We want a construction set for our online shop that teaches eight-year-olds and up what compressed air can do. The headline build is a four-wheeled push car with a working air brake. The child pumps it up by hand, rolls it, works a control and sees the air stop the wheels. Plan on 30,000 sets a year. To sell at our price it has to leave the factory at about $12. The pieces must fit our grid (10 mm bars, 7.6 mm holes every 10 mm) and be useful in other builds.

Built, with the pump pushed in and any hoses on, it must fit a shelf space 400 long, 170 wide and 190 high, and weigh under 450 g. It ships unbuilt in a carton 100 mm deep inside. It works at 2 bar and must let go by itself at 3 bar, however keen the child is. Pumping shouldn't take more than 60 N, or more than 70 strokes to full. One fill should give at least five stops with the pressure still at 2 bar or above. From a push of 0.5 m/s it should stop within half a metre, and the child should be able to choose how fast the brake comes on. They will lean on the control, so it has to take 30 N at its end.

What comes back to us today is leaks, joints that fall apart and lost small bits. I don't want a child or a parcel courier to be able to cause any of those in the air parts. It has to pass toy safety for this age as well.

---

The brief sets two load cases. One is air at 2 bar in work and 3 bar at the limit. The other is a child's hand: 60 N on the pump, 30 N on the control. The car itself weighs about 4 N, so rolling loads are small.

**How much air, and where it goes**

I start with the pump. At 3 bar a 14 mm bore pushes back with 154 mm² × 0.3 = 46 N. A 16 mm bore would need 60 N before any seal drag. A 10 mm bore is easy to push, but over the same 61 mm stroke it moves 4.8 ml and needs about 90 strokes. With 14 mm a stroke moves 9.4 ml.

The store is a PET bottle 45 mm across and 130 long, holding about 145 ml. One stop and release fills about 7 ml of cylinder and hose, which costs about 20 bar·ml. Falling from 3 to 2 bar gives 145, so about seven stops. A bottle half the size would give three. Wall stress at 3 bar is 0.3 × 22.5 / 1.1 = 6 MPa, low for PET.

Pump and bottle in line would make the car about 500 long. I put the pump under the bottle, 46.5 mm between axes, and the car is about 353 with its hoses. One ABS head joins the two and holds the check valve, the outlet and the relief valve. Both valves are 5 mm rubber balls on conical seats. The relief ball seals on a 3.5 mm circle, 9.8 mm², so its spring has to press with 2.9 N to open at 3 bar.

**From 10 newtons to a locked axle**

The simplest brake is a cylinder pushing a shoe straight down on the wheel. Its force would do, but the shoe is dragged sideways with about 6 N. On a rod standing 53 mm out of guides 17 mm apart, that puts about 18 N across the piston, and the seals would leak. So a lever takes the drag, and the cylinder brakes by pulling on it. It also shows the child more.

The cylinder has a 10 mm bore and a 6 mm rod. Its ring face of 50 mm² gives 10 N at 2 bar, and about 8.8 N after seal drag. The lever is a nine-hole rod, 50 mm to the cylinder and 30 mm to the shoe's links. With the brake on, the shoe presses with 8.8 × 49 / 29.6 = 14.6 N, before the wheel drags on it. Air drives both directions, because a return spring would eat into those 10 N.

The shoe could rub on a tyre, but it would ride over the tread blocks and pick up floor dirt. I give the front axle a pulley with a rubber ring 37 mm across. With a friction of 0.4, 14.6 N brakes with 0.11 N·m. The drag acts 21 mm below the lever's pivot, so it turns the lever too: that makes about 0.15 N·m rolling forwards and 0.08 rolling back. Even the lower figure is 2.7 N at the tyres. That is more than the front tyres can grip with, so they lock. The links are set so that, with the brake on, both their pegs and the axle lie in one line, and the shoe's pressure has no arm about the pegs.

At rest the lever hangs 33° nose down. A level one would raise the cylinder and its hose by 27 mm, to 192 mm, over the limit. The cylinder turns about 4° as the lever swings, so its head hangs on a short cross axle between two beams on the mast.

**A chassis from grid pieces**

Two 150 × 50 frames stand on edge, tied by eleven-hole cross rods. Thirteen holes would make the car 172 wide; eleven make it 152. A third eleven-hole rod is the mast. Its two foot pegs share one axis and would let it tilt, so a short stay ties it to the far frame 30 mm higher.

The axles are acetal crosses, 7.2 mm over the ribs, running dry in the frames' holes. Two 6 mm steel axles would add about 55 g and could take the car past 450 g. The wheels press onto the ribs and leave 1 mm to the frames, which locates the axle. On the front axle, two small chain wheels inside the frames are a second safeguard, and they earn their place in other builds better than plain collars would.

Rods, frames and links are ABS mouldings. Triangular pockets between the holes keep the walls thin. Separate pegs are acetal, 7.67 mm in a 7.6 mm hole, with the same 1° taper as the hole, so they grip along their length. That fit needs mould pins and cavities tuned to 0.02 mm.

**Bores and controls that do not leak**

A moulded bore needs draft. In the cylinder, 0.6° over 48 mm is 1 mm on the diameter, and no small seal follows that. I mould both polycarbonate barrels undersize and ream them parallel. Piston and cylinder rod are turned in one piece, so no mould seam crosses a seal.

For the control I weigh a sliding spool against a rubber pad swung over three ports. The spool needs another precise bore and more seals, and at $12 a set I avoid both. The pad is squeezed by 0.65 mm and takes up what the moulded plate lacks in flatness. Swung one way it brakes, swung the other it releases, and upright it shuts all three ports. The 30 N at the lever's end gives 30 × 34 / 14.4 = 71 MPa where the stick leaves the body. ABS yields near 40, so the lever is glass-filled nylon.

A needle valve in the brake line sets the pace: M4 × 0.5, four turns, with a stop at each end. Its needle goes in from the inside, so it cannot be screwed out and lost.

O-rings, lip seals, balls and silicone hose are bought. The hose is 5 × 2 mm and grips its nipples with over 6 bar. Four lengths run from outlet to control, from control to both ends of the cylinder, and through the needle valve. They flex where the cylinder swings.

**What the factory builds and what the child builds**

Pump with bottle, cylinder, control and needle valve are built and leak-tested at the factory. Most of their small parts are cemented, welded or snapped in; the bottle is screwed on. The outlet nut is screwed on too, but a hand could undo it and free the nozzle and its O-ring, so it is also cemented to the head. The largest unit is 80 mm across its mounting tubes, so it fits the carton; the built car would not.

The child passes the axles through one frame and adds the second. Then come the mast with its cylinder and lever, the front cross rod, the pump between two square frames, the control, the wheels and the hoses. Everything pegged comes apart again. A leaking unit is replaced whole.

**Against the brief**

- Size: met, about 353 × 152 × 165 with hoses and the pump in.
- Mass: estimated at 370 g, perhaps 400; to be weighed.
- Grid: met, with 10 mm pitch and 7.6 mm holes. Pump, cylinder and control mount by the kit's own holes, sockets and cross axles, so they serve other builds too.
- Carton: met, 80 mm for the deepest unit.
- Pump force: 46 N plus ring drag; to be tested against 60.
- Strokes to full: 46 in theory, about 55 expected; to be tested.
- Stops per fill: about seven by calculation; to be tested.
- Letting go at 3 bar: to be tested, also with fast pumping.
- Stopping distance: with the needle valve about half a turn open, the cylinder needs 18.6 mm at about 50 mm/s, so 0.19 m of rolling and then a short skid. To be tested.
- Choice of braking speed: the needle valve gives it, but screwed home it shuts the brake line and the car does not stop: missed there. Its stop has to come earlier, at the least opening that still stops the car in half a metre, to be found by trial.
- 30 N on the control: along its swing, 71 MPa against roughly 100 for damp filled nylon. Sideways, 30 N × 62 mm prises at the two pegs that hold the control. Leaning outward tips it over the bar's lower edge, 5 mm below them, and that is 30 × 67 / 5 = 402 N of pull on pegs made to come out by hand: missed. Before release it needs a second fixing to the square frame beside it, to be worked out and tested.
- No leaks or lost bits by a child's hand: missed. The hoses pull off, and the bottle unscrews by hand, which lets the air out and frees the gasket. Before release the factory must clamp both ends of every hose (with one clamp for all three at the control, where ends 5.8 mm thick sit 6.9 mm apart) and give the bottle a catch that lets it screw on but not off, both to be tested by pulling and twisting by hand, and the cemented nut with them. The cylinder's cap only snaps on, and it keeps the rod seal in; if a hand can prise it off, it has to be ABS and cemented. The air parts then come as one string, so the building order and the spares have to be worked out again. The model still lacks the hose clamps, the bottle's catch, the needle's earlier stop and the control's second fixing.
- Leaks after shipping, and toy safety: to be tested.
- $12: not costed; moulds, bought parts and factory work have to be priced for 30,000 sets a year before release. Repeated pieces, plain holes as bearings and ABS for most parts serve it. About forty moulds work against it.

Three more weak spots remain. Ordinary moulding scatter of 0.12 mm would leave some pegs loose, so peg fit needs checking on every batch. And while the shoe's pressure does not turn its links, its drag does, with about 12 N × 27 mm = 0.32 N·m rolling forwards at 3 bar, and only the grip of the pegs resists it. That grip has to be measured, and if it falls short the links need a stop against turning. The mast's stay is also held by one peg at each end: with a full bottle, at 3 bar, the cylinder pulls with 13 N, and the shoe presses with 30 N and drags with 12. About the mast's foot that puts 30 × 30 / 30 + 12 × 19 / 30 = 38 N on the stay, which prises at its pegs with up to 38 N × 30 mm = 1.1 N·m. Over the stay's edge, 5 mm from the peg, that is 228 N of pull: missed, as on the control. The mast needs another fixing that takes this load along the car, to be worked out and tested; it isn't in the model yet.

design.py (build123d, millimetres) builds the pieces and their assembly, and ends with product, the parts list, where each made piece names the folder of its shop programs. Part 1 of 3:

FILE: design.py
"""Pneumatic brake car, built from the mouldings of a construction kit."""
from functools import cache
from math import acos, asin, atan2, cos, degrees, dist, radians, sin, sqrt, tan

from build123d import *


# The kit's system
PITCH = 10
HALF = PITCH / 2
DRAFT, FIT_DRAFT = 0.6, 1  # of walls, and of holes and pegs
CONE = 3  # slope of end faces that lie along a mould's pull
HOLE = 7.6  # at the face; it narrows inward with the draft
MOUTH, MOUTH_DEPTH = 8.2, 0.9  # leaves a wall that the mould fills
# The pins and cavities of the kit's holes, pegs and axles are cut steel-safe and tuned to 0.02, so smooth pegs grip within their elastic range
GRIP, PEG_GRIP = 0.08, 0.07  # what an axle's rib is thicker than its slot, and a peg larger than its hole
PEG, PEG_LENGTH, PEG_BORE = HOLE + PEG_GRIP, 5, 4.8
LEAD_IN = 0.4
SOCKET_DEPTH = 6.5
POCKET = ((-1.9, 4), (0, 1.6), (1.9, 4))  # the triangle between two holes and an edge
POCKET_WEB, SHALLOW_POCKET = 1.6, 1.2
SHORT_PEG_BORE = 4.4
LONG_PEG_END, LONG_PEG_COLLAR = 8.5, (8.1, 1.4)
PIN, PIN_BORE, PIN_COLLAR, PIN_SLOT = 7.2, 5.4, 8.1, (2.4, 8.6)
PIN_BARB, PIN_LEAD, PIN_BACK = 0.4, 25, 35  # height of a barb, and the slopes on which it goes in and comes out
PLAY = 0.3  # between mouldings that move on each other
AXLE, AXLE_RIB, AXLE_COLLAR = 7.2, 2.2, (8, 0.8)
WHEEL_AXLE, TRUNNION_AXLE = 150, 60
COLLAR_D, COLLAR_WIDTH, COLLAR_Y = 12, 5, 35

# Trapezoidal threads of the bottle and the outlet: root radius, lead, height, width of the crest, and where the male thread starts
BOTTLE_THREAD, OUTLET_THREAD = (14, 3, 1, 0.9, 3.4), (7.2, 2, 0.8, 0.6, 1.6)
THREAD_FLANK, THREAD_PLAY, THREAD_END_PLAY = 20, 0.2, 0.3
THREAD_STEP, THREAD_RELIEF = 0.6, 1.5  # a relief begins that far above the floor of its bore, and ends that many leads above it

# Chassis
FRAME_HOLES, FRAME_ROWS, CRADLE_HOLES = 15, 5, 5
FRAME_LENGTH = FRAME_HOLES * PITCH
FRAME_Y = 50
AXLE_Z = 31
RAIL_Z = AXLE_Z + (FRAME_ROWS - 1) * PITCH
FRONT_X, REAR_X = 35, 145
FRONT_TURN, REAR_TURN = 126, -81
CRADLE_X, CRADLE_Y = 115, FRAME_Y - PITCH
HEAD_X, BRACKET_X = CRADLE_X - 2 * PITCH, CRADLE_X + 2 * PITCH
TUBE_Z, UPPER_TUBE_Z = RAIL_Z + 3 * PITCH, RAIL_Z + 8 * PITCH

# Wheels
WHEEL_WIDTH, WHEEL_GAP = 20, 1
WHEEL_Y = FRAME_Y + HALF + WHEEL_GAP
TYRE_R, TYRE_EDGE_R, TYRE_CROWN = AXLE_Z, 28, 3.5
RIM_R, RIM_SEAT_R, RIM_LIP_R, RIM_BORE_R, RIM_MOUTH_R = 25, 26.4, 27, 22.6, 25.2
RIM_LIP, RIM_SEAT, RIM_STEP, WHEEL_WAIST = 19, 16, 12, 7
NOSE_R, NAVE_R, BOSS_R = 4.9, 10.2, 5.3
VANES, VANE_SWEEP, VANE_FOOT, VANE_THICK = 5, 5.5, 1.5, 1.4
BLOCKS, BLOCK_ANGLE, BLOCK_HEIGHT, NOTCHES = 10, 20, 1.1, 60
# The far sprocket mirrors the near one
SPROCKET_Y, SPROCKET_TEETH, SPROCKET_R, SPROCKET_ROOT, SPROCKET_WIDTH = 35, 10, 13, 9.6, 5
PULLEY_R, PULLEY_WIDTH, PULLEY_HUB = 16.5, 5.4, 8
BRAKE_RING, BRAKE_RING_FREE = (30, 3.55), 28  # bore and cord on the pulley, and its bore as bought

# Mast, top beams and braces
MAST_X, MAST_Y = 5, 10
SPLICE_Z = (RAIL_Z + 2 * PITCH, RAIL_Z + 6 * PITCH)
BRACE_Z, BEAM_Z = RAIL_Z + 3 * PITCH, RAIL_Z + 8 * PITCH
BEAM_RISE = 5.3
BEAM_OFFSET = 1.5 * PITCH
CONVERTER_PLATE = 2
STAY_Z = RAIL_Z - PITCH  # a socket rod from the mast to the far frame is its second fixing

# Brake lever and shoe
LEVER_ANGLE = 33
LEVER_Y = MAST_Y - PITCH - PLAY
LEVER_ARM, SHOE_ARM = 5 * PITCH, 3 * PITCH
SHOE_R, SHOE_ROUND, SHOE_EYE = 20, 4, 28
SOLE_R, SOLE_RISE, SOLE_WIDTH = 24, 1.8, 5  # the face with which the shoe bears on the ring
SHOE_POCKET, SHOE_POCKET_DEPTH = (17.2, 23.2, 4, 19), 7.5  # radii, half angle and angle from the hole of the pockets in its far side

# Cylinder; heights are measured from the trunnion
CYLINDER_HEAD = (20, 19.4, 11)
CYLINDER_D, CYLINDER_END = 13, -58
BORE, BORE_END, BORE_TOP = 10, -9, -5.5
GLAND_SEAT, GLAND_D, GLAND_THICK = -54, 10.9, 1.4
PORTS = (-7.5, -52.8)
PORT_TIP = 17
STUD_Z, STUD_D, STUD_HEIGHT = -53.5, 4, 0.5
CAP_D, CAP_TOP, CAP_FLOOR, CAP_LUG = 15, -48, 1.5, (6, 16.4)
PISTON_ROD = 6
PISTON_D, PISTON_BOTTOM, PISTON_FLANGE, PISTON_GROOVE, PISTON_COLLAR = 9.8, -50, 1, 2.5, 7.6
PISTON_CUP, ROD_CUP, CUP_LIP, CUP_FLARE = (7, BORE, 2.1), (PISTON_ROD, 9, 2.1), 0.35, 0.18  # miniature pneumatic U-cups: bore, outside and height
ROD_END_SOCKET, ROD_END_BLOCK, ROD_END_BOSS = 9, 7, 9
ROD_END_TOP = 26.5  # above its lower eye

# Pump, head and bottle
PUMP_Y, PUMP_Z, BOTTLE_Z, OUTLET_Z = 5, 77, 123.5, 121
HOUSING_X, HOUSING_D, HOUSING_BORE, HOUSING_FOOT, HOUSING_TOP = 73, 21, 17.6, 93, 126.5
WALL = 1.6
CORE_STOCK, DRILL_STOCK, DRILL_POINT = 0.3, 0.2, 118  # what a cored bore at its mouth, and a drilled one, is smaller than the reamed
KEEL, KEEL_FOOT, BRIDGE, KEY_DEPTH = 2.4, 96, 16, 2  # the ribs that tie the valve housing to cup and tube
TUBE_D, LOWER_TUBE, UPPER_TUBE, WEB = 10, 80, 40, 2.4
CUP_D, CUP_BACK, CUP_FRONT, LIP_X = 36, 84, 100, 88
AIRWAY = 4
GASKET, GASKET_SQUEEZE = (17, 28.4, 2), 0.45
NECK_R, NECK_RING_R, NECK_RING_Z, BOTTLE_R = BOTTLE_THREAD[0], 16.4, 17, 22.5
BOTTLE_WALL, NECK_WALL, THREAD_HOLLOW = 1.1, 1.4, 0.4  # a blown thread is hollow behind
SHOULDER, BOTTLE_BODY, BOTTLE_LENGTH = (21, 32), 104, 130
BOTTLE_NOSE = (((20, 112.5), 27), ((12.5, 123), 45))  # points of its outline, each with the way that it faces
FACETS, FACET_Z, FACET_DEPTH, FACET_R = 12, 100, 0.6, 35
OUTLET_X, OUTLET_R = 55.5, OUTLET_THREAD[0]
NUT_D, NUT_LENGTH, NUT_FLUTES = 21, 9.2, 20
NOZZLE_FLANGE, NOZZLE_COLLAR, NOZZLE_NECK, NOZZLE_LENGTH = (14, 1.5), 11, 7, 27
NOZZLE_RING, NOZZLE_POCKET, NOZZLE_SPIGOT = (6, 1.8), (8.9, 2.5), 5
BARREL_D, BARREL_BORE, BARREL_END = 17, 14, 160
BARREL_LEAD, SPIGOT, CAP_GUIDE, CAP_PARTING = (15, 1.5), 6, 5, 1.2
SKIRT_D, SKIRT_HEIGHT = 24, 5
PUMP_CAP, PUMP_ROD, PUMP_ROD_BORE, INLET = 11.5, 11, 7, 3
PUMP_PISTON_X, PUMP_PISTON, PUMP_RING = 76, 13.7, (11, 1.8)
PISTON_DISC, PISTON_NECK, PISTON_RAMP, PISTON_LAND = 1.6, (9.6, 1), 1, (11, 1.6)
PISTON_STUD, PISTON_SLEEVE, NOSE_DOME = (7, 4), 11.5, 5.6
GATE_FLAT = 0.4  # off the tip of the nose, so that the gate's scar stays clear of the barrel
HANDLE_SOCKET, BOND = 14, 0.06
HANDLE_X = BARREL_END + PUMP_CAP
RING_ROOM = PISTON_NECK[1] + PISTON_RAMP + PISTON_LAND[1]
PUMP_ROD_X = PUMP_PISTON_X + RING_ROOM + PISTON_DISC
PUMP_STROKE = BARREL_END - SPIGOT - PUMP_ROD_X - PISTON_SLEEVE
HANDLE_LENGTH, STEM_R, HANDLE_THICK = 51.5, 8.6, 14.4
HORN, HORN_R, THROAT_R = (41, 22), 5.3, 12
GROOVES, GROOVE_PITCH, GROOVE_WIDTH, HANDLE_RIM = 11, 4.6, 3.3, 2.3
RING_R, RING_RIB_R, RING_WIDTH, CLIP_GAP, CLIP_WALL = 22.7, 26, 11, 15.6, 2.4
BOSS_LENGTH = 7

# Check and relief valves: rubber balls on conical seats of 90 degrees
BALL, SEAT_BORE, SEAT_PORT, SEAT_TUBE = 5, 6.2, 3, 9.4
CHECK_SEAT_Z, CHECK_LIFT, CHECK_SPRING, CHECK_SPRING_LENGTH, CHECK_GUIDE = 101, 2, (4.8, 0.25), 6, 12
RELIEF_Z, RELIEF_SEAT, RELIEF_END, RELIEF_LIFT, RELIEF_SPRING = 109, 11, 24, 1, (5, 0.5)
RELIEF_SPIGOT, RELIEF_FLANGE, RELIEF_VENT, STOP_POST = 2.5, 1.6, (2.7, 1.6), 3.4

# Lever valve; its pieces lie about the lever's pivot
VALVE_X, VALVE_Y, VALVE_Z = 164, -FRAME_Y - PITCH, RAIL_Z + 2 * PITCH
VALVE_WIDTH, VALVE_TOP, VALVE_BAR = 32, 8, 50
VALVE_PEGS = (145, 165)
VALVE_WALL, VALVE_SWING = 1.5, 28
VALVE_SIDE, VALVE_LEDGE, WELD_RIDGE = 2, 1, 0.3
VALVE_POST, VALVE_POST_BORE = 5.6, 2.4
PORT_R, PORT_ANGLE = 7.5, 55
PAD_WIDTH, PAD_ANGLE, PAD_WALL, PAD_FLOOR, PAD_SQUEEZE, PAD_PLAY = 3.8, 70, 1, 1.5, 0.65, 0.1
PAD_CELLS = ((0, 34), (-52, 10), (52, 10))  # the middle and the half angle of each
ROTOR_FLOOR, ROTOR_RIM, ROTOR_HUB = 1.6, 1.2, 9
STICK = (4, 5.4)
STICK_RIB, STICK_RIB_FOOT = (5.6, 1.6), 12
KNOB, KNOB_FOOT, KNOB_RIBS, KNOB_PITCH = (6.4, 9.6), 27.5, 5, 3.2

# Throttle; its pieces lie about the mouth of its body, z toward the lower hose
THROTTLE_AT, THROTTLE_LEAN, THROTTLE_TURN = (-105, 1.3, 117), 17, 30
THROTTLE_R, THROTTLE_SEAM, THROTTLE_LENGTH, THROTTLE_PORT, THROTTLE_TIP = 3.7, 15, 24, 10.5, 16
THROTTLE_KNOB, KNOB_TOP, KNOB_RIM, KNOB_BAND, THROTTLE_FLUTES = 11.4, -4.3, 6.5, (10, 1.5), 24
NEEDLE_THREAD, NEEDLE_TRAVEL, NEEDLE_LIFT = (4, 0.5, 4), 2, 0.25  # M4 x 0.5 and its length; four turns, of which a half stands open
NEEDLE_SEAT, NEEDLE_SEAT_Z, NEEDLE_ANGLE, NEEDLE_DIP = 1.6, 12.5, 2, 1.3
NEEDLE_SPIGOT, NEEDLE_STEM, NEEDLE_FLANGE, NEEDLE_GROOVE, NEEDLE_RING = 3.2, 2.6, 0.8, 2, (2.5, 1.5)
THROTTLE_BORE = 5

# Hoses, and the points that they pass
# Stretched over a nipple, the hose grips with 6.5 bar, and with 7.4 on the barb
HOSE, HOSE_BORE, HOSE_STRETCHED = 5, 2, 5.8
NIPPLE, NIPPLE_BARB, NIPPLE_BORE, NIPPLE_LENGTH, NIPPLE_COLLAR, HOSE_GRIP = 3.6, 4.2, 1.4, 8, (5, 1), 6
NIPPLE_TIP, NIPPLE_LEAD = 2.2, 30  # the tip enters the slack hose, which the cone behind it then widens
SUPPLY_WAY = ((11, 31, 122), (12, 44, 125), (20, 52, 128), (46, 62, 133), (79, 68, 134), (108, 70, 129), (134, 65, 121), (156, 55, 112), (172, 35, 101), (176, 10, 91), (175, -16, 88))
RELEASE_WAY = ((-82, 18, 152), (-103, 23, 153), (-126, 40, 157), (-109, 66, 159), (-43, 66, 162), (6, 64, 160), (59, 61, 156), (103, 57, 149), (144, 50, 141), (167, 40, 125), (178, 29, 108), (181, 3, 95), (180, -20, 91))
APPLY_WAY = ((-72, 28, 113), (-38, 46, 115), (0, 58, 116), (40, 65, 116), (87, 68, 113), (133, 63, 108), (150, 52, 104), (161, 35, 100), (166, 10, 96), (164, -13, 91))
LOOP_WAY = ((-69, 10, 98), (-74, 12, 88), (-72, 11, 73), (-74, 12, 60), (-85, 13, 51), (-96, 13, 52), (-103, 14, 61), (-104, 13, 72))


def lean(depth, angle=DRAFT):
    return depth * tan(radians(angle))


def toward(point, length, angle):
    return point[0] + length * cos(radians(angle)), point[1] + length * sin(radians(angle))


def bearing(start, end):
    return degrees(atan2(end[1] - start[1], end[0] - start[0]))


def corner(side, other, opposite):
    """The angle of a triangle between its first two sides."""
    return degrees(acos((side**2 + other**2 - opposite**2) / (2 * side * other)))


# The linkage, in x and z
PIVOT = (MAST_X, RAIL_Z)
ROD_PIN = toward(PIVOT, -LEVER_ARM, LEVER_ANGLE)
LINK_TOP = toward(PIVOT, SHOE_ARM, LEVER_ANGLE)
DRUM, DRUM_R = (FRONT_X, AXLE_Z), BRAKE_RING[0] / 2 + BRAKE_RING[1]
# With the brake on, both pegs of the links and the axle lie in one line, so that the shoe's force does not turn the pegs
STRUT = 2 * PITCH + HALF + SOLE_RISE + DRUM_R
LINK_ANGLE = LEVER_ANGLE - 180 + corner(SHOE_ARM, STRUT, dist(PIVOT, DRUM))
LEVER_SWING = LEVER_ANGLE - bearing(PIVOT, DRUM) - corner(SHOE_ARM, dist(PIVOT, DRUM), STRUT)
SHOE_PIN = toward(LINK_TOP, 2 * PITCH, LINK_ANGLE)
SHOE_CENTRE = toward(SHOE_PIN, SHOE_R, LINK_ANGLE)
BEAM_PIN, BRACE_PIN = (MAST_X, BEAM_Z), (MAST_X, BRACE_Z)
TRUNNION = toward(BEAM_PIN, -5 * PITCH, -BEAM_RISE)
BEAM_TIE = toward(BEAM_PIN, -4 * PITCH, -BEAM_RISE)
BRACE_ANGLE = bearing(BRACE_PIN, BEAM_TIE) + corner(dist(BRACE_PIN, BEAM_TIE), 6 * PITCH, PITCH)
BRACE_TIE = toward(BRACE_PIN, 6 * PITCH, BRACE_ANGLE)
TIE_ANGLE = bearing(BRACE_TIE, BEAM_TIE)
CYLINDER_LENGTH = dist(TRUNNION, ROD_PIN)
CYLINDER_TILT = bearing(ROD_PIN, TRUNNION) - 90
BRAKE_PIN = toward(PIVOT, -LEVER_ARM, LEVER_ANGLE - LEVER_SWING)
BRAKE_STROKE = CYLINDER_LENGTH - dist(TRUNNION, BRAKE_PIN)

# Where the balls and their springs sit, measured from the foot of a seat's cone
BALL_AT = (BALL / 2 - 0.02) / sin(radians(45)) - SEAT_PORT / 2
CHECK_SPRING_AT, RELIEF_SPRING_AT = (BALL_AT + sqrt((BALL / 2) ** 2 - (outer / 2 - wire) ** 2) for outer, wire in (CHECK_SPRING, RELIEF_SPRING))
CEILING = HOUSING_TOP - WALL
RELIEF_SPRING_LENGTH = RELIEF_END - RELIEF_SPIGOT - RELIEF_SEAT - RELIEF_SPRING_AT


def upright(point, y, angle=0, side=-1):
    """A plane along the car at y, through a point (x, z); its z points to that side, its x is turned up by angle."""
    return Plane((point[0], y, point[1]), x_dir=(cos(radians(angle)), 0, sin(radians(angle))), z_dir=(0, side, 0))


def lengthwise(x, y, z):
    """A plane whose z points to the rear and whose x points up."""
    return Plane((x, y, z), x_dir=(0, 0, 1), z_dir=(1, 0, 0))


def facing(origin, way):
    return Plane(origin, z_dir=way)


ON_CYLINDER = Plane((TRUNNION[0], MAST_Y, TRUNNION[1]), x_dir=(cos(radians(CYLINDER_TILT)), 0, sin(radians(CYLINDER_TILT))), z_dir=(-sin(radians(CYLINDER_TILT)), 0, cos(radians(CYLINDER_TILT))))
ON_VALVE = upright((VALVE_X, VALVE_Z), VALVE_Y)
ON_THROTTLE = Plane(Location(THROTTLE_AT) * Rotation(180 + THROTTLE_LEAN, 0, 0) * Rotation(0, 0, -THROTTLE_TURN))
ON_OUTLET = lengthwise(OUTLET_X, PUMP_Y, OUTLET_Z)
ON_BOTTLE = lengthwise(LIP_X, PUMP_Y, BOTTLE_Z)
ON_CHECK = Plane((HOUSING_X, PUMP_Y, CHECK_SEAT_Z))
ON_RELIEF = upright((HOUSING_X, RELIEF_Z), PUMP_Y + RELIEF_SEAT, 45, side=1)
VALVE_PORTS = [toward((0, 0), PORT_R, -90 + side * PORT_ANGLE) for side in (-1, 0, 1)]


# Sketches and features that many pieces share

def outline(*points, on=Plane.XY):
    with BuildSketch(on) as sketch:
        with BuildLine():
            Polyline(*points, close=True)
        make_face()
    return sketch.sketch


def section(*points):
    """Half a section through a round piece, as (radius, z)."""
    return outline(*points, on=Plane.XZ)


def mirrored(*points):
    """The same for a piece that is alike above and below z = 0."""
    return section(*[(r, -z) for r, z in reversed(points) if z], *points)


def turned(profile):
    with BuildPart() as feature:
        revolve(profile, Axis.Z)
    return feature.part


def drafted(sketch, half):
    """A sketch on z = 0, raised to both sides with draft and with sharp corners."""
    with BuildSketch() as face:
        offset(sketch, -lean(half), kind=Kind.INTERSECTION)
    with BuildPart() as feature:
        loft([Pos(0, 0, -half) * face.sketch, sketch, Pos(0, 0, half) * face.sketch], ruled=True)
    return feature.part


def taper(diameter, start, end, angle=DRAFT):
    """A round pin or bore on the z axis that narrows from start to end."""
    return turned(section((0, start), (diameter / 2, start), (diameter / 2 - lean(abs(end - start), angle), end), (0, end)))


def hole_wall(depth):
    """The wall of a kit hole from its face inward, as (radius, depth)."""
    step = MOUTH_DEPTH + 0.2
    return [(MOUTH / 2 + lean(MOUTH_DEPTH, 2 * FIT_DRAFT), 0), (MOUTH / 2, MOUTH_DEPTH), (HOLE / 2 - lean(step, FIT_DRAFT), step), (HOLE / 2 - lean(depth, FIT_DRAFT), depth)]


@cache
def hole(thickness=PITCH):
    return turned(mirrored(*[(r, thickness / 2 - depth) for r, depth in reversed(hole_wall(thickness / 2))], (0, thickness / 2)))


@cache
def socket(depth=SOCKET_DEPTH):
    """A blind kit hole below z = 0."""
    return turned(section((0, 0), *[(r, -down) for r, down in hole_wall(depth)], (0, -depth)))


def peg_wall(length):
    """The outside of a peg from its root to its chamfered tip, as (radius, height)."""
    tip = PEG / 2 - lean(length - LEAD_IN, FIT_DRAFT)
    return [(PEG / 2, 0), (tip, length - LEAD_IN), (tip - LEAD_IN, length)]


@cache
def peg():
    """A hollow peg that stands on z = 0."""
    root = PEG_BORE / 2 - lean(PEG_LENGTH, FIT_DRAFT)
    with BuildPart() as feature:
        revolve(section((0, -0.2), (PEG / 2, -0.2), *peg_wall(PEG_LENGTH), (PEG_BORE / 2, PEG_LENGTH), (root, 0.2), (0, 0.2)), Axis.Z)
    return feature.part


@cache
def pockets(thickness=PITCH, depth=None):
    """The four triangular pockets between two holes that lie along x."""
    with BuildPart() as feature:
        extrude(outline(*POCKET, on=Plane.XY.offset(thickness / 2)), -(depth or (thickness - POCKET_WEB) / 2), taper=1)
        mirror(about=Plane.XY)
        mirror(about=Plane.XZ)
    return feature.part


def cross(span, rib):
    with BuildSketch() as sketch:
        Rectangle(span, rib)
        Rectangle(rib, span)
    return sketch.sketch


def cross_bore(low, high):
    """A bore that grips the ribs of a cross axle at z = 0; it opens toward both ends, where it is countersunk."""
    with BuildPart() as feature:
        for end in (low, high):
            wider = 2 * lean(abs(end))
            loft([cross(HOLE - 0.2, AXLE_RIB - GRIP), Pos(0, 0, end) * cross(HOLE - 0.2 + wider, AXLE_RIB - GRIP + wider)], ruled=True)
            add(taper(MOUTH, end, end * (1 - 1.2 / abs(end)), 45))
    return feature.part


def nipple(length=NIPPLE_LENGTH, collar=False):
    """A hose nipple that stands on z = 0, with a barb behind its tip, and perhaps a collar up to which the hose is pushed."""
    r, barb, stop = NIPPLE / 2, NIPPLE_BARB / 2, length - HOSE_GRIP - 0.1
    crest = length - (barb - NIPPLE_TIP / 2) / tan(radians(NIPPLE_LEAD))
    with BuildPart() as feature:
        revolve(section((0, -0.5), (r, -0.5), (r, crest - 0.4), (barb, crest - 0.3), (barb, crest), (NIPPLE_TIP / 2, length), (0, length)), Axis.Z)
        if collar:
            revolve(section((0, stop + 0.1), (NIPPLE_COLLAR[0] / 2, stop), (NIPPLE_COLLAR[0] / 2, stop - NIPPLE_COLLAR[1]), (0, stop - NIPPLE_COLLAR[1] - 0.1)), Axis.Z)
    return feature.part


def drilled(diameter, start, end):
    """A drilled and reamed bore on the z axis, from start up to end, with the drill's point beyond."""
    r, rough = diameter / 2, (diameter - DRILL_STOCK) / 2
    return turned(section((0, start), (r, start), (r, end), (rough, end), (rough, end + 0.5), (0, end + 0.5 + rough / tan(radians(DRILL_POINT / 2)))))


def helical_rib(foot, crest, width, lead, turns):
    """A right-handed rib between two radii, with that width at its crest; it starts on the x axis at z = 0."""
    base = width / 2 + lean(crest - foot, THREAD_FLANK)
    with BuildPart() as feature:
        with BuildLine(mode=Mode.PRIVATE) as path:
            Helix(lead, lead * turns, foot)
        sweep(section((foot, -base), (crest, -width / 2), (crest, width / 2), (foot, base)), path.line, is_frenet=True)
    return feature.part


def male_thread(thread, turns):
    root, lead, height, width, start = thread
    return Pos(0, 0, start) * helical_rib(root - 0.25, root + height, width, lead, turns)


def thread_groove(thread):
    """The female thread's groove: the radius and the width of its floor, and where it starts, with the loaded flanks in touch."""
    root, lead, height, width, start = thread
    return root + height + THREAD_PLAY, width + THREAD_END_PLAY - 2 * lean(THREAD_PLAY, THREAD_FLANK), start - THREAD_END_PLAY / 2 + 0.02


def thread_core(thread, floor, rim):
    """The bore of a female thread as moulded, with its lead-in."""
    bore, mouth = thread[0] + THREAD_PLAY, thread_groove(thread)[0] + 0.1
    cone = rim - (mouth - bore)
    return turned(section((0, floor), (bore - lean(cone - floor) / 2, floor), (bore + lean(cone - floor) / 2, cone), (mouth, rim), (0, rim)))


def thread_cuts(thread, floor, rim):
    """The relief and the turns of a female thread."""
    root, lead = thread[:2]
    radius, width, start = thread_groove(thread)
    low, high = floor + THREAD_STEP, floor + THREAD_RELIEF * lead
    end = low + lead / 2
    turn = Rot(0, 0, 360 * (end - start) / lead) * helical_rib(root, radius, width, lead, 1)
    return [turned(section((0, low), (radius + 0.05, low), (radius + 0.05, high), (0, high))),
            *[Pos(0, 0, end + k * lead) * turn for k in range(int((rim - end) / lead) + 2)]]


def sector(inner, outer, angle, z=0):
    """A ring sector about -y, angle to each side."""
    with BuildSketch(Plane.XY.offset(z)) as sketch:
        Circle(outer)
        Circle(inner, mode=Mode.SUBTRACT)
        Polygon((0, 0), *[toward((0, 0), 2 * outer, -90 + part * angle) for part in (-1, -0.5, 0, 0.5, 1)], align=None, mode=Mode.INTERSECT)
    return sketch.sketch


def flutes(diameter, count, start, end, width):
    """Finger grooves along a knob, which run out at its end."""
    with BuildPart() as feature:
        with PolarLocations(diameter / 2 + width / 8, count):
            add(taper(width, end, start, 1))
    return feature.part


# Rods, frames and their connectors

def rod(holes, thickness=PITCH, round_ends=False):
    with BuildPart() as piece:
        with BuildSketch():
            if round_ends:
                SlotOverall(holes * PITCH, PITCH)
            else:
                Rectangle(holes * PITCH, PITCH)
        extrude(amount=thickness / 2, both=True, taper=DRAFT)
        with GridLocations(PITCH, 0, holes, 1):
            add(hole(thickness), mode=Mode.SUBTRACT)
        with GridLocations(PITCH, 0, holes - 1, 1):
            add(pockets(thickness), mode=Mode.SUBTRACT)
    return piece.part


def make_long_rod():
    return rod(11)


def make_rod():
    return rod(9)


def make_flat_rod():
    return rod(7, HALF, round_ends=True)


def make_brace():
    return rod(7, round_ends=True)


def make_link():
    return rod(3, round_ends=True)


def frame(holes):
    """Five holes high, with sockets at its -x end and pegs at the other."""
    length, height = holes * PITCH, FRAME_ROWS * PITCH
    post, rail = length / 2 - HALF, height / 2 - HALF
    with BuildPart() as piece:
        with BuildSketch():
            Rectangle(length, height)
        extrude(amount=HALF, both=True, taper=DRAFT)
        with BuildSketch():
            Rectangle(length - 2 * PITCH, height - 2 * PITCH)
        extrude(amount=HALF, both=True, taper=-DRAFT, mode=Mode.SUBTRACT)
        with Locations(*[facing((length / 2, y, 0), (1, 0, 0)) for y in (-rail, rail)]):
            add(peg())
        with Locations(*[facing((-length / 2, y, 0), (-1, 0, 0)) for y in (-rail, rail)]):
            add(socket(), mode=Mode.SUBTRACT)
        with Locations((HALF, 0)), GridLocations(PITCH, 2 * rail, holes - 1, 2):
            add(hole(), mode=Mode.SUBTRACT)
        with GridLocations(2 * post, PITCH, 2, FRAME_ROWS - 2):
            add(hole(), mode=Mode.SUBTRACT)
        with GridLocations(PITCH, 2 * rail, holes - 1, 2):
            add(pockets(), mode=Mode.SUBTRACT)
        with GridLocations(2 * post, PITCH, 2, FRAME_ROWS - 3):
            add(pockets(), rotation=(0, 0, 90), mode=Mode.SUBTRACT)
        with GridLocations(2 * post, 2 * rail - PITCH, 2, 2):
            add(pockets(depth=SHALLOW_POCKET), rotation=(0, 0, 90), mode=Mode.SUBTRACT)
    return piece.part


def make_side_frame():
    return frame(FRAME_HOLES)


def make_square_frame():
    return frame(CRADLE_HOLES)


def make_socket_rod():
    end = 1.5 * PITCH
    with BuildPart() as piece:
        with BuildSketch():
            Rectangle(2 * end, PITCH)
        extrude(amount=HALF, both=True, taper=DRAFT)
        add(hole(), mode=Mode.SUBTRACT)
        with Locations(*[facing((side * end, 0, 0), (side, 0, 0)) for side in (-1, 1)]):
            add(socket(), mode=Mode.SUBTRACT)
        with GridLocations(PITCH, 0, 2, 1):
            add(pockets(), mode=Mode.SUBTRACT)
    return piece.part


SHOE_ENDS = [facing((SHOE_R, 0, 0), (0, -1, 0)), facing((0, SHOE_R, 0), (-1, 0, 0))]


def shoe_section():
    inner, outer = SHOE_R - HALF, SHOE_R + HALF
    return (inner, 0), (inner + lean(HALF), -HALF), (outer - lean(HALF), -HALF), (outer, 0), (outer - lean(HALF), HALF), (inner + lean(HALF), HALF)


def shoe_pockets():
    with BuildPart() as pocket:
        extrude(sector(*SHOE_POCKET[:3], -HALF), SHOE_POCKET_DEPTH, dir=(0, 0, 1), taper=1)
    return [Rot(0, 0, 135 + side * SHOE_POCKET[3]) * pocket.part for side in (-1, 1)]


def shoe_sole():
    """A band along the hollow side, a little flatter than the brake ring, so that the ends of the shoe stay clear of it."""
    half = SOLE_WIDTH / 2
    with BuildPart() as feature:
        revolve(section((HALF, -half), (SHOE_R - HALF + 0.5, -half), (SHOE_R - HALF + 0.5, half), (HALF, half)), Axis.Z, 90)
        with Locations(toward((0, 0), SHOE_R - HALF - SOLE_RISE - SOLE_R, 45)):
            add(turned(mirrored((SOLE_R, 0), (SOLE_R + lean(HALF), HALF), (0, HALF))), mode=Mode.SUBTRACT)
    return feature.part


def make_brake_shoe():
    """The kit's curved rod: a quarter circle with a rounded back, a sole, a hole in the middle and a socket in each end."""
    with BuildSketch(Plane.XZ) as rounded:
        Polygon(*shoe_section(), align=None)
        fillet(rounded.vertices().group_by(Axis.X)[-2], SHOE_ROUND)
    with BuildPart() as piece:
        revolve(rounded.sketch, Axis.Z, 90)
        revolve(outline(*shoe_section(), on=Plane.XZ.rotated((0, 0, 45 - SHOE_EYE / 2))), Axis.Z, SHOE_EYE)
        add(shoe_sole())
        with Locations(toward((0, 0), SHOE_R, 45)):
            add(hole(), mode=Mode.SUBTRACT)
        with Locations(*SHOE_ENDS):
            add(socket(PEG_LENGTH + 0.3), mode=Mode.SUBTRACT)
        add(shoe_pockets(), mode=Mode.SUBTRACT)
    return piece.part


def make_corner_converter():
    """A socket and a peg in line, and a second peg square to them."""
    with BuildPart() as piece:
        with BuildSketch():
            Circle(HALF)
            Rectangle(HALF, PITCH, align=(Align.MAX, Align.CENTER))
        extrude(amount=HALF, both=True, taper=DRAFT)
        with Locations(Plane.XY.offset(HALF), facing((-HALF, 0, 0), (-1, 0, 0))):
            add(peg())
        with Locations(facing((0, 0, -HALF), (0, 0, -1))):
            add(socket(PITCH - WALL), mode=Mode.SUBTRACT)
    return piece.part


def make_twin_converter():
    """Two pegs a pitch apart, and one between them on the back."""
    with BuildPart() as piece:
        with BuildSketch(Plane.XY.offset(CONVERTER_PLATE / 2)):
            SlotOverall(2 * PITCH - 0.6, PITCH - 0.6)
        extrude(amount=CONVERTER_PLATE / 2, both=True, taper=2 * FIT_DRAFT)
        with Locations(Plane.XY.offset(CONVERTER_PLATE), *[facing((x, 0, 0), (0, 0, -1)) for x in (-HALF, HALF)]):
            add(peg())
    return piece.part


def make_short_peg():
    with BuildPart() as piece:
        revolve(mirrored(*peg_wall(PEG_LENGTH), (SHORT_PEG_BORE / 2, PEG_LENGTH), (SHORT_PEG_BORE / 2 - 0.1, WALL / 2), (0, WALL / 2)), Axis.Z)
    return piece.part


def make_long_peg():
    collar, width = LONG_PEG_COLLAR
    with BuildPart() as piece:
        revolve(section((0, -WALL / 2), (PEG_BORE / 2 - 0.1, -WALL / 2), (PEG_BORE / 2, -PEG_LENGTH), *[(r, -z) for r, z in reversed(peg_wall(PEG_LENGTH))],
                        *peg_wall(LONG_PEG_END)[1:], (PEG_BORE / 2, LONG_PEG_END), (PEG_BORE / 2 - lean(LONG_PEG_END, FIT_DRAFT), WALL / 2), (0, WALL / 2)), Axis.Z)
        revolve(mirrored((collar / 2, 0), (collar / 2 - 0.05, width / 2), (HOLE / 2 - 0.5, width / 2)), Axis.Z)
    return piece.part


PIN_END = PITCH + PLAY / 2


def make_snap_pin():
    """Turns freely in two holes; its slotted ends snap into their mouths. Each barb is the pin's own circle moved outward, so it fades toward the slot."""
    end, collar, r = PIN_END, PLAY / 2 + MOUTH_DEPTH - 0.1, PIN / 2
    nose, land = 0.6, 0.1
    heel = end - nose - land - PIN_BARB / tan(radians(PIN_BACK))
    with BuildPart() as piece:
        revolve(section((0, 0), (PIN_COLLAR / 2, 0), (PIN_COLLAR / 2, collar), (r, collar + 0.3), (r, end - nose), (r - 0.1, end), (0, end)), Axis.Z)
        with GridLocations(2 * PIN_BARB, 0, 2, 1):
            add(turned(section((0, heel - 0.1), (r - PIN_BARB - lean(0.1, PIN_BACK), heel - 0.1), (r, end - nose - land), (r, end - nose), (r - lean(nose, PIN_LEAD), end), (0, end))))
        add(taper(PIN_BORE, end, 0), mode=Mode.SUBTRACT)
        with BuildSketch(Plane.XZ):
            with Locations((0, end)):
                SlotOverall(2 * PIN_SLOT[1], PIN_SLOT[0], rotation=90)
        extrude(amount=HALF, both=True, taper=-1, mode=Mode.SUBTRACT)
        mirror(about=Plane.XY)
    return piece.part


def axle(length, collar_at):
    """A cross axle along z, with a collar that far from its +z end."""
    with BuildPart() as piece:
        extrude(cross(AXLE + 1, AXLE_RIB), length / 2, both=True)
        revolve(mirrored((AXLE / 2, length / 2 - LEAD_IN), (AXLE / 2 - LEAD_IN, length / 2 - 0.05), (0, length / 2)), Axis.Z, mode=Mode.INTERSECT)
        with Locations((0, 0, length / 2 - collar_at)):
            add(turned(mirrored((AXLE_COLLAR[0] / 2, AXLE_COLLAR[1] / 2), (0, AXLE_COLLAR[1] / 2 + lean(AXLE, CONE)))))
    return piece.part


def make_wheel_axle():
    return axle(WHEEL_AXLE, WHEEL_AXLE / 2 - FRAME_Y - HALF)


def make_trunnion_axle():
    return axle(TRUNNION_AXLE, 12)


def make_axle_collar():
    with BuildPart() as piece:
        revolve(mirrored((COLLAR_D / 2, 0), (COLLAR_D / 2 - 0.05, COLLAR_WIDTH / 2 - LEAD_IN), (COLLAR_D / 2 - LEAD_IN, COLLAR_WIDTH / 2), (0, COLLAR_WIDTH / 2)), Axis.Z)
        add(cross_bore(-COLLAR_WIDTH / 2, COLLAR_WIDTH / 2), mode=Mode.SUBTRACT)
    return piece.part


# Wheels, sprocket and brake pulley

def vane_section():
    """The blade of a wheel's spoke, across its radius."""
    front, back = (-VANE_SWEEP, RIM_STEP), (VANE_SWEEP, VANE_FOOT)
    with BuildSketch(Plane.YZ) as sketch:
        with BuildLine():
            ThreePointArc((front[0] + VANE_THICK, front[1]), (VANE_THICK, WHEEL_WAIST + 0.2), back)
            Line(back, (back[0] - VANE_THICK, back[1]))
            ThreePointArc((back[0] - VANE_THICK, back[1]), (-0.4, WHEEL_WAIST - 0.2), front)
            Line(front, (front[0] + VANE_THICK, front[1]))
        make_face()
    return sketch.sketch


def nave_section():
    with BuildSketch(Plane.XZ) as sketch:
        with BuildLine():
            Polyline((NOSE_R, WHEEL_WIDTH), (0, WHEEL_WIDTH), (0, 0), (NAVE_R - lean(WHEEL_WAIST), 0), (NAVE_R, WHEEL_WAIST))
            RadiusArc((NAVE_R, WHEEL_WAIST), (NOSE_R, WHEEL_WIDTH), -20)
        make_face()
    return sketch.sketch


def nave_pocket():
    # Cores out the nave from behind
    return turned(section((BOSS_R, 0), (NAVE_R - WALL, 0), (NAVE_R - WALL - 0.1, WHEEL_WAIST), (BOSS_R + 1.4, RIM_STEP + 1.5), (BOSS_R + 0.2, RIM_STEP + 1.5)))


def make_wheel():
    """A turbine wheel; z = 0 is the side toward the frame."""
    with BuildPart() as piece:
        with PolarLocations(0, VANES):
            add(Solid.extrude(vane_section().face(), (RIM_R, 0, 0)))
        Cylinder(RIM_BORE_R + 1, 2 * WHEEL_WIDTH, mode=Mode.INTERSECT)
        with BuildPart(mode=Mode.PRIVATE) as root:  # fills the nave's dome out behind a vane
            extrude(outline((-VANE_SWEEP - 0.15, WHEEL_WAIST - 0.5), (0.3, WHEEL_WAIST - 0.5), (0.3, WHEEL_WAIST + 0.5), (1 - VANE_SWEEP, RIM_STEP - 0.1), (-VANE_SWEEP - 0.05, RIM_STEP - 0.1), on=Plane.YZ), NAVE_R, dir=(1, 0, 0))
            Cylinder(NAVE_R - 0.1, 2 * WHEEL_WIDTH, mode=Mode.INTERSECT)
        with PolarLocations(0, VANES):
            add(root.part)
        revolve(nave_section(), Axis.Z)
        revolve(section((RIM_BORE_R + lean(WHEEL_WAIST), 0), (RIM_R - 0.2 - LEAD_IN, 0), (RIM_R - 0.2, LEAD_IN), (RIM_R, RIM_STEP), (RIM_SEAT_R, RIM_SEAT), (RIM_SEAT_R + 0.05, RIM_LIP),
                        (RIM_LIP_R - 0.03, RIM_LIP), (RIM_LIP_R, WHEEL_WIDTH), (RIM_MOUTH_R, WHEEL_WIDTH), (RIM_BORE_R + lean(RIM_STEP - WHEEL_WAIST), RIM_STEP), (RIM_BORE_R, WHEEL_WAIST)), Axis.Z)
        add(nave_pocket(), mode=Mode.SUBTRACT)
        with Locations((0, 0, WHEEL_WAIST)):
            add(cross_bore(-WHEEL_WAIST, WHEEL_WIDTH - WHEEL_WAIST), mode=Mode.SUBTRACT)
    return piece.part


def make_tyre():
    """A shell that is stretched over the rim, with tread blocks outside and a knurled inner shoulder."""
    stretch, sidewall, shoulder = 0.6, 2.5, 0.7
    with BuildPart() as piece:
        with BuildSketch(Plane.XZ):
            with BuildLine():
                Polyline((TYRE_EDGE_R, RIM_LIP), (RIM_SEAT_R + 0.05 - stretch, RIM_LIP), (RIM_SEAT_R - 0.2 - stretch, sidewall), (RIM_R - 0.15 - stretch, sidewall),
                         (RIM_R - 0.2 - stretch, 0), (TYRE_R - shoulder, 0), (TYRE_R - 0.05, shoulder), (TYRE_R, TYRE_CROWN))
                RadiusArc((TYRE_R, TYRE_CROWN), (TYRE_EDGE_R, RIM_LIP), -80)
            make_face()
        revolve(axis=Axis.Z)
        with BuildPart(mode=Mode.PRIVATE) as block:
            revolve(section((TYRE_EDGE_R - 0.5, RIM_LIP - 0.2), (TYRE_EDGE_R + BLOCK_HEIGHT, RIM_LIP - 1), (TYRE_R - 0.4, RIM_STEP - 1), (TYRE_R - 0.2, TYRE_CROWN + 0.5), (TYRE_EDGE_R - 0.5, TYRE_CROWN + 0.5)), Axis.Z, BLOCK_ANGLE)
        with PolarLocations(0, BLOCKS, start_angle=-6):
            add(block.part)
        with BuildPart(mode=Mode.PRIVATE) as notch:
            with BuildSketch():
                Rectangle(1.8, 1.4)
            extrude(amount=TYRE_CROWN - 1, taper=5)
        with PolarLocations(TYRE_R, NOTCHES, start_angle=180 / NOTCHES):
            add(notch.part, mode=Mode.SUBTRACT)
    return piece.part


def make_sprocket():
    """The kit's small chain wheel, used as a collar."""
    with BuildPart() as piece:
        with BuildPart(mode=Mode.PRIVATE) as tooth:
            extrude(outline((SPROCKET_ROOT - 1, -1.8), (SPROCKET_R - 1, -1.6), (SPROCKET_R, -0.8), (SPROCKET_R, 0.8), (SPROCKET_R - 1, 1.6), (SPROCKET_ROOT - 1, 1.8)), SPROCKET_WIDTH / 2, both=True, taper=1)
        revolve(mirrored((SPROCKET_ROOT + 0.1, 0), (SPROCKET_ROOT, SPROCKET_WIDTH / 2 + 0.5), (SPROCKET_ROOT - WALL, SPROCKET_WIDTH / 2 + 0.5), (SPROCKET_ROOT - WALL - 0.1, WALL / 2),
                         (BOSS_R + 0.1, WALL / 2), (BOSS_R, HALF), (0, HALF)), Axis.Z)
        with PolarLocations(0, SPROCKET_TEETH):
            add(tooth.part)
        add(cross_bore(-HALF, HALF), mode=Mode.SUBTRACT)
    return piece.part


def make_pulley():
    bore, cord = BRAKE_RING
    face, rim, ridge = PULLEY_WIDTH / 2, 12.5, 9
    with BuildPart() as piece:
        revolve(mirrored((PULLEY_R, face), (rim, face), (rim - 0.3, 1), (ridge + 0.3, 1), (ridge, face - 0.7), (ridge - 1.2, face - 0.7), (ridge - 1.5, 1),
                         (BOSS_R + 0.2, 1), (BOSS_R, PULLEY_HUB / 2), (0, PULLEY_HUB / 2)), Axis.Z)
        Torus((bore + cord) / 2, cord / 2, mode=Mode.SUBTRACT)
        add(cross_bore(-PULLEY_HUB / 2, PULLEY_HUB / 2), mode=Mode.SUBTRACT)
    return piece.part


# Cylinder

def cylinder_core():
    """The bore as moulded, with the seat of the gland in its mouth."""
    mouth = (BORE - CORE_STOCK) / 2
    return turned(section((0, BORE_TOP), (mouth - lean(BORE_TOP - GLAND_SEAT), BORE_TOP), (mouth, GLAND_SEAT + 1.5), (BORE / 2 + 0.2, GLAND_SEAT), (GLAND_D / 2 - 0.02, GLAND_SEAT),
                          (GLAND_D / 2 + 0.02, CYLINDER_END + 0.3), (GLAND_D / 2 + 0.15, CYLINDER_END), (0, CYLINDER_END)))


def cylinder_moulding():
    width, depth, height = CYLINDER_HEAD
    with BuildPart() as piece:
        with BuildSketch(Plane.XZ):
            with Locations((0, HALF - height / 2)):
                Rectangle(width, height)
        extrude(amount=depth / 2, both=True, taper=DRAFT)
        with Locations((0, 0, CYLINDER_END)):
            Cylinder(CYLINDER_D / 2, BORE_TOP - CYLINDER_END, align=(Align.CENTER, Align.CENTER, Align.MIN))
        with Locations(*[facing((-CYLINDER_D / 2, 0, z), (-1, 0, 0)) for z in PORTS]):
            add(nipple(PORT_TIP - CYLINDER_D / 2))
        with BuildPart(mode=Mode.PRIVATE) as stud:
            with Locations(facing((0, 0, STUD_Z), (0, 1, 0))):
                add(taper(STUD_D, CYLINDER_D / 2 - 0.6, CYLINDER_D / 2 + STUD_HEIGHT, 2))
            split(bisect_by=facing((0, CYLINDER_D / 2 + STUD_HEIGHT, STUD_Z), (0, cos(radians(20)), -sin(radians(20)))), keep=Keep.BOTTOM)
            mirror(about=Plane.XZ)
        add(stud.part)
        add(cylinder_core(), mode=Mode.SUBTRACT)
        with Locations(*[facing((0, 0, z), (-1, 0, 0)) for z in PORTS]):
            add(taper(NIPPLE_BORE, PORT_TIP, 3.5), mode=Mode.SUBTRACT)
        with Locations(Plane.XZ):
            add(cross_bore(-depth / 2, depth / 2), mode=Mode.SUBTRACT)
        for side in (-1, 1):
            with BuildSketch(Plane.XZ.offset(side * depth / 2)):
                with Locations((-6.9, -0.5), (6.9, -0.5)):
                    RectangleRounded(3.2, 8, 0.6)
            extrude(amount=-side * (depth - WALL) / 2, taper=1, mode=Mode.SUBTRACT)
    return piece.part


def make_cylinder_barrel():
    with BuildPart() as piece:
        add(cylinder_moulding())
        add(drilled(BORE, CYLINDER_END, BORE_END), mode=Mode.SUBTRACT)
    return piece.part


def make_cylinder_cap():
    """Springs oval to snap over the barrel's studs, and keeps the rod seal in the gland; a slot passes the port."""
    bottom, bore = CYLINDER_END - CAP_FLOOR, CYLINDER_D / 2 + 0.05
    with BuildPart() as piece:
        with BuildSketch(Plane.XY.offset(CAP_TOP)):
            Circle(CAP_D / 2 + 0.3)
            Rectangle(*CAP_LUG)
        extrude(amount=bottom - CAP_TOP, taper=DRAFT)
        revolve(section((0, CAP_TOP), (bore + 0.3, CAP_TOP), (bore + 0.1, CAP_TOP - LEAD_IN), (bore, CYLINDER_END), (PISTON_ROD / 2 + 0.15, CYLINDER_END),
                        (PISTON_ROD / 2 + 0.1, bottom), (0, bottom)), Axis.Z, mode=Mode.SUBTRACT)
        with BuildSketch(Plane.YZ):
            with Locations((0, CAP_TOP)):
                Trapezoid(NIPPLE + 0.9, 2 * (CAP_TOP - PORTS[1]) + NIPPLE + 1, 91)
        extrude(amount=-CAP_D, mode=Mode.SUBTRACT)
        with Locations(*[facing((0, 0, STUD_Z), (0, side, 0)) for side in (-1, 1)]):
            add(taper(STUD_D + 0.2, CAP_LUG[1] / 2, CYLINDER_D / 2 - 1, 1), mode=Mode.SUBTRACT)
    return piece.part


def make_gland():
    # Cemented into the barrel: it stops the piston, guides the rod and houses its seal
    r, pocket, guide, length = (GLAND_D - BOND) / 2, ROD_CUP[1] / 2, PISTON_ROD / 2 + 0.1, GLAND_SEAT - CYLINDER_END
    with BuildPart() as piece:
        revolve(section((pocket + 0.15, 0), (r + 0.02, 0), (r - 0.02, length - 0.2), (r - 0.2, length), (guide + 0.2, length), (guide + 0.02, length - 0.2), (guide, length - GLAND_THICK),
                        (pocket - 0.01, length - GLAND_THICK), (pocket + 0.01, 0.3)), Axis.Z)
    return piece.part


ROD_FOOT = ROD_END_TOP - ROD_END_SOCKET - CYLINDER_LENGTH
PISTON_MIDDLE = PISTON_BOTTOM + 1.5 * PISTON_FLANGE + PISTON_GROOVE
PISTON_TOP = 2 * PISTON_MIDDLE - PISTON_BOTTOM
PISTON_GROOVES = (PISTON_BOTTOM + PISTON_FLANGE, PISTON_MIDDLE + PISTON_FLANGE / 2)


def make_piston_rod():
    """Piston, stop collar and rod in one."""
    r, collar, piston = PISTON_ROD / 2, PISTON_COLLAR / 2, PISTON_D / 2
    with BuildPart() as piece:
        revolve(section((0, PISTON_TOP), (piston, PISTON_TOP), (piston, PISTON_BOTTOM + LEAD_IN), (piston - LEAD_IN, PISTON_BOTTOM), (collar, PISTON_BOTTOM), (collar, GLAND_SEAT), (r, GLAND_SEAT),
                        (r, ROD_FOOT + 1), (r - LEAD_IN, ROD_FOOT), (0, ROD_FOOT)), Axis.Z)
        for z in PISTON_GROOVES:
            revolve(section((PISTON_CUP[0] / 2, z), (BORE, z), (BORE, z + PISTON_GROOVE), (PISTON_CUP[0] / 2, z + PISTON_GROOVE)), Axis.Z, mode=Mode.SUBTRACT)
    return piece.part


def rod_socket():
    return taper(PISTON_ROD + BOND + 2 * lean(ROD_END_SOCKET), ROD_END_TOP, ROD_END_TOP - ROD_END_SOCKET)

def make_rod_end():
    """Two eyes along z, and a socket along y for the rod; the origin is the lower eye."""
    with BuildPart() as piece:
        with BuildSketch():
            with Locations((0, HALF)):
                SlotOverall(2 * PITCH, PITCH, rotation=90)
            Rectangle(ROD_END_BLOCK, ROD_END_TOP, align=(Align.CENTER, Align.MIN))
        extrude(amount=HALF, both=True, taper=DRAFT)
        with Locations(facing((0, 0, 0), (0, 1, 0))):
            add(turned(section((0, PITCH), (ROD_END_BOSS / 2, PITCH), (ROD_END_BOSS / 2, ROD_END_TOP), (0, ROD_END_TOP))))
            add(rod_socket(), mode=Mode.SUBTRACT)
            add(taper(PISTON_ROD + 1, ROD_END_TOP, ROD_END_TOP - 0.5, 45), mode=Mode.SUBTRACT)
        with Locations((0, 0), (0, PITCH)):
            add(hole(), mode=Mode.SUBTRACT)
        with Locations((0, HALF)):
            add(pockets(), rotation=(0, 0, 90), mode=Mode.SUBTRACT)
        with BuildSketch():
            with Locations((0, ROD_END_TOP - 3)):
                Rectangle(2.2, 2.2)
        extrude(amount=HALF, both=True, taper=-1, mode=Mode.SUBTRACT)
    return piece.part


# Pump, head and bottle

HEAD_AT = Vector(HEAD_X, PUMP_Y, BOTTLE_Z)
IN_HEAD = Location(-HEAD_AT)
CUP_FLOOR = GASKET_SQUEEZE - GASKET[2]
CUP_RIM = CUP_FRONT - LIP_X
BOTTLE_TURNS, OUTLET_TURNS = 3, 2.75


def tube(length):
    """The outside of a mounting tube along z."""
    return turned(mirrored((TUBE_D / 2 + lean(length / 2), 0), (TUBE_D / 2, length / 2), (0, length / 2)))


def ball_seat(depth):
    """A cone and the bore in which its ball lifts."""
    cone = (SEAT_BORE - SEAT_PORT) / 2
    return turned(section((0, 0), (SEAT_PORT / 2, 0), (SEAT_BORE / 2, cone), (SEAT_BORE / 2 + lean(depth), depth), (0, depth)))


def chamber():
    """The room in the head's valve housing, open below."""
    with BuildPart() as feature:
        with Locations((HOUSING_X - HEAD_X, 0, -BOTTLE_Z)):
            add(taper(HOUSING_BORE, HOUSING_FOOT, CEILING))
    return feature.part


def head_ribs():
    """A keel from the valve housing to the cup and the lower tube, whose foot keys the barrel's skirt, and two bridges across it."""
    wall, cup, top = HOUSING_X + HOUSING_D / 2 - 1, CUP_BACK + 1, HOUSING_TOP - 1
    with BuildPart() as feature:
        extrude(outline((wall, KEEL_FOOT), (HEAD_X, KEEL_FOOT), (HEAD_X, BOTTLE_Z - NECK_R), (cup, BOTTLE_Z - NECK_R), (cup, top), (wall, top), on=Plane.XZ), KEEL / 2, both=True)
        with BuildSketch(Plane.XZ):
            with Locations(*[((HOUSING_X + HALF + cup) / 2, z) for z in (top - 1, BOTTLE_Z - NECK_R)]):
                Rectangle(cup - HOUSING_X - HALF, 2)
        extrude(amount=BRIDGE / 2, both=True, taper=DRAFT)
    return Pos(-HEAD_X, 0, -BOTTLE_Z) * feature.part


def check_post():
    """Its point finds the check spring and stops the ball; its fins carry the spring."""
    stop, seat = CHECK_SEAT_Z + BALL_AT + BALL / 2 + CHECK_LIFT, CHECK_SEAT_Z + CHECK_SPRING_AT + CHECK_SPRING_LENGTH
    with BuildPart() as feature:
        revolve(section((0, stop), (0.7, stop), (STOP_POST / 2 - 0.1, stop + 1.5), (STOP_POST / 2 + 0.1, CEILING + 0.5), (0, CEILING + 0.5)), Axis.Z)
        with BuildSketch(Plane.XY.offset(seat)):
            Rectangle(CHECK_SPRING[0] + 0.4, 1.2)
        extrude(amount=CEILING + 0.5 - seat, taper=-DRAFT)
    return feature.part


def head_moulding():
    bottle, outlet, relief = (IN_HEAD * plane.location for plane in (ON_BOTTLE, ON_OUTLET, ON_RELIEF))
    housing = IN_HEAD * Location((HOUSING_X, PUMP_Y, 0), (0, 0, -90))
    back, r = CUP_BACK - LIP_X, HOUSING_D / 2
    with BuildPart() as piece:
        with BuildSketch(Plane.XZ):
            with Locations((0, (TUBE_Z + UPPER_TUBE_Z) / 2 - BOTTLE_Z)):
                Rectangle(WEB, UPPER_TUBE_Z - TUBE_Z - TUBE_D + 1.4)
        extrude(amount=UPPER_TUBE / 2, both=True, taper=DRAFT)
        add(head_ribs())
        for z, length in ((TUBE_Z, LOWER_TUBE), (UPPER_TUBE_Z, UPPER_TUBE)):
            with Locations(Plane.XZ.shift_origin((0, 0, z - BOTTLE_Z))):
                add(tube(length))
                with Locations(*[facing((0, 0, side * length / 2), (0, 0, side)) for side in (-1, 1)]):
                    add(socket((length - WALL) / 2), mode=Mode.SUBTRACT)
        with Locations(bottle):
            add(turned(section((0, back - 0.5), (CUP_D / 2 - 1, back), (CUP_D / 2, back + 1), (CUP_D / 2, HEAD_X - LIP_X), (CUP_D / 2 - 0.5, HEAD_X - LIP_X), (CUP_D / 2 - 0.5, CUP_RIM), (0, CUP_RIM))))
        with Locations(housing):
            add(turned(section((0, HOUSING_FOOT), (r - LEAD_IN, HOUSING_FOOT), (r, HOUSING_FOOT + LEAD_IN), (r, HOUSING_TOP - 1.5), (r - 0.4, HOUSING_TOP - 0.5), (r - 1.5, HOUSING_TOP), (0, HOUSING_TOP + 0.4))))
        with Locations(outlet):
            add(turned(section((0, 0), (OUTLET_R - LEAD_IN, 0), (OUTLET_R, LEAD_IN), (OUTLET_R, 8.5), (5, 10.5), (5, CUP_BACK - OUTLET_X + 1), (0, CUP_BACK - OUTLET_X + 1))))
            add(male_thread(OUTLET_THREAD, OUTLET_TURNS))
        with Locations(relief):
            add(taper(SEAT_TUBE + 0.6, -RELIEF_SEAT, RELIEF_END - RELIEF_SEAT))
        add(chamber(), mode=Mode.SUBTRACT)
        with Locations(bottle):
            add(thread_core(BOTTLE_THREAD, CUP_FLOOR, CUP_RIM), mode=Mode.SUBTRACT)
        with Locations(outlet):
            add(taper(NOZZLE_POCKET[0] + 0.03, 0, NOZZLE_POCKET[1]), mode=Mode.SUBTRACT)
            add(taper(NOZZLE_POCKET[0] + 1, 0, 0.6, 45), mode=Mode.SUBTRACT)
            add(taper(NOZZLE_RING[0] + PLAY, 0, NOZZLE_SPIGOT + 0.5), mode=Mode.SUBTRACT)
            add(taper(AIRWAY, 0, HOUSING_X - OUTLET_X), mode=Mode.SUBTRACT)
            add(taper(AIRWAY, LIP_X - OUTLET_X, HOUSING_X - OUTLET_X + 1), mode=Mode.SUBTRACT)
        with Locations(relief):
            add(ball_seat(RELIEF_END - RELIEF_SEAT), mode=Mode.SUBTRACT)
            add(taper(SEAT_PORT, 0, -HALF), mode=Mode.SUBTRACT)
        with Locations(housing):
            add(check_post())
    return piece.part


def make_pump_head():
    """Bottle socket, valve housing and outlet; the origin is on the bottle's axis, between the mounting tubes."""
    with BuildPart() as piece:
        add(head_moulding())
        for cut in thread_cuts(BOTTLE_THREAD, CUP_FLOOR, CUP_RIM):
            add(IN_HEAD * ON_BOTTLE.location * cut, mode=Mode.SUBTRACT)
    return piece.part


def bottle_body(inset=0, neck_inset=0):
    """The bottle's outside, or with its walls as the insets, its inside."""
    neck, ring, body, tip = NECK_R - neck_inset, NECK_RING_R - neck_inset, BOTTLE_R - inset, BOTTLE_LENGTH - inset
    slip = inset * 0.4
    with BuildPart() as feature:
        with BuildSketch(Plane.XZ):
            with BuildLine():
                Polyline((0, tip), (0, 0), (neck, 0), (neck, NECK_RING_Z - 4 + slip), (ring, NECK_RING_Z - 1 + slip), (ring, NECK_RING_Z + 1 - slip), (neck + 0.5, NECK_RING_Z + 3 - slip), (neck + 0.5, SHOULDER[0] + slip))
                TangentArc((body, SHOULDER[1]), (neck + 0.5, SHOULDER[0] + slip), tangent=(0, -1))
                Line((body, SHOULDER[1]), (body, BOTTLE_BODY))
                Spline((body, BOTTLE_BODY), *[toward(point, -inset, angle) for point, angle in BOTTLE_NOSE], (0, tip), tangents=((0, 1), (-1, 0)), tangent_scalars=(1, 1))
            make_face()
        revolve(axis=Axis.Z)
        with Locations((0, 0, FACET_Z)), PolarLocations(BOTTLE_R + FACET_R - FACET_DEPTH, FACETS, start_angle=180 / FACETS):
            Cylinder(FACET_R + inset, 2 * PITCH, rotation=(90, 0, 0), mode=Mode.SUBTRACT)
    return feature.part


def make_bottle():
    bore, (_, lead, _, width, start) = NECK_R - NECK_WALL, BOTTLE_THREAD
    with BuildPart() as piece:
        add(bottle_body())
        add(male_thread(BOTTLE_THREAD, BOTTLE_TURNS))
        add(bottle_body(BOTTLE_WALL, NECK_WALL), mode=Mode.SUBTRACT)
        with Locations((0, 0, start)):
            add(helical_rib(bore - 0.2, bore + THREAD_HOLLOW, width, lead, BOTTLE_TURNS), mode=Mode.SUBTRACT)
    return piece.part


def make_gasket():
    with BuildPart() as piece:
        with BuildSketch():
            Circle(GASKET[1] / 2)
            Circle(GASKET[0] / 2, mode=Mode.SUBTRACT)
        extrude(amount=GASKET[2])
    return piece.part


NUT_FLOOR = -NOZZLE_FLANGE[1]
NUT_TOP = NUT_FLOOR - 1.5
NUT_RIM = NUT_TOP + NUT_LENGTH


def nut_moulding():
    with BuildPart() as piece:
        revolve(section((0, NUT_TOP), (NUT_D / 2 - 0.7, NUT_TOP), (NUT_D / 2 - 0.15, NUT_TOP + 0.6), (NUT_D / 2, NUT_RIM), (0, NUT_RIM)), Axis.Z)
        add(flutes(NUT_D, NUT_FLUTES, NUT_RIM - 1, NUT_TOP, 1.8), mode=Mode.SUBTRACT)
        add(thread_core(OUTLET_THREAD, NUT_FLOOR, NUT_RIM), mode=Mode.SUBTRACT)
        add(taper(NOZZLE_COLLAR + 0.5, NUT_TOP, 0, 1), mode=Mode.SUBTRACT)
    return piece.part


def make_outlet_nut():
    with BuildPart() as piece:
        add(nut_moulding())
        for cut in thread_cuts(OUTLET_THREAD, NUT_FLOOR, NUT_RIM):
            add(cut, mode=Mode.SUBTRACT)
    return piece.part


def make_nozzle():
    """The kit's plug-in outlet: a spigot that passes its ring into a pilot bore, flange, collar, ribbed neck and hose nipple; z = 0 is the face of the outlet."""
    flange, thick = NOZZLE_FLANGE[0] / 2, NOZZLE_FLANGE[1]
    collar, neck, stem, spigot = NOZZLE_COLLAR / 2, NOZZLE_NECK / 2, NOZZLE_RING[0] / 2, NOZZLE_SPIGOT
    root = NIPPLE_LENGTH - NOZZLE_LENGTH
    with BuildPart() as piece:
        revolve(section((0, spigot), (stem - LEAD_IN, spigot), (stem - 0.02, spigot - LEAD_IN), (stem + 0.03, 0), (flange, 0), (flange, -thick), (stem, -thick - 0.2), (stem, -9.4), (collar, -9.6), (collar, -11.2), (neck, -11.4),
                        (neck, -14.5), (neck + 0.5, -14.8), (neck + 0.5, -15.6), (neck, -15.9), (neck, -17), (neck + 0.5, -17.3), (neck + 0.5, root + 0.5), (neck, root + 0.1), (0, root)), Axis.Z)
        with Locations(facing((0, 0, root), (0, 0, -1))):
            add(nipple())
        add(taper(3.4, spigot, root + 1), mode=Mode.SUBTRACT)
        add(taper(NIPPLE_BORE, -NOZZLE_LENGTH, root + 1), mode=Mode.SUBTRACT)
    return piece.part


BARREL_LENGTH = BARREL_END - HOUSING_X
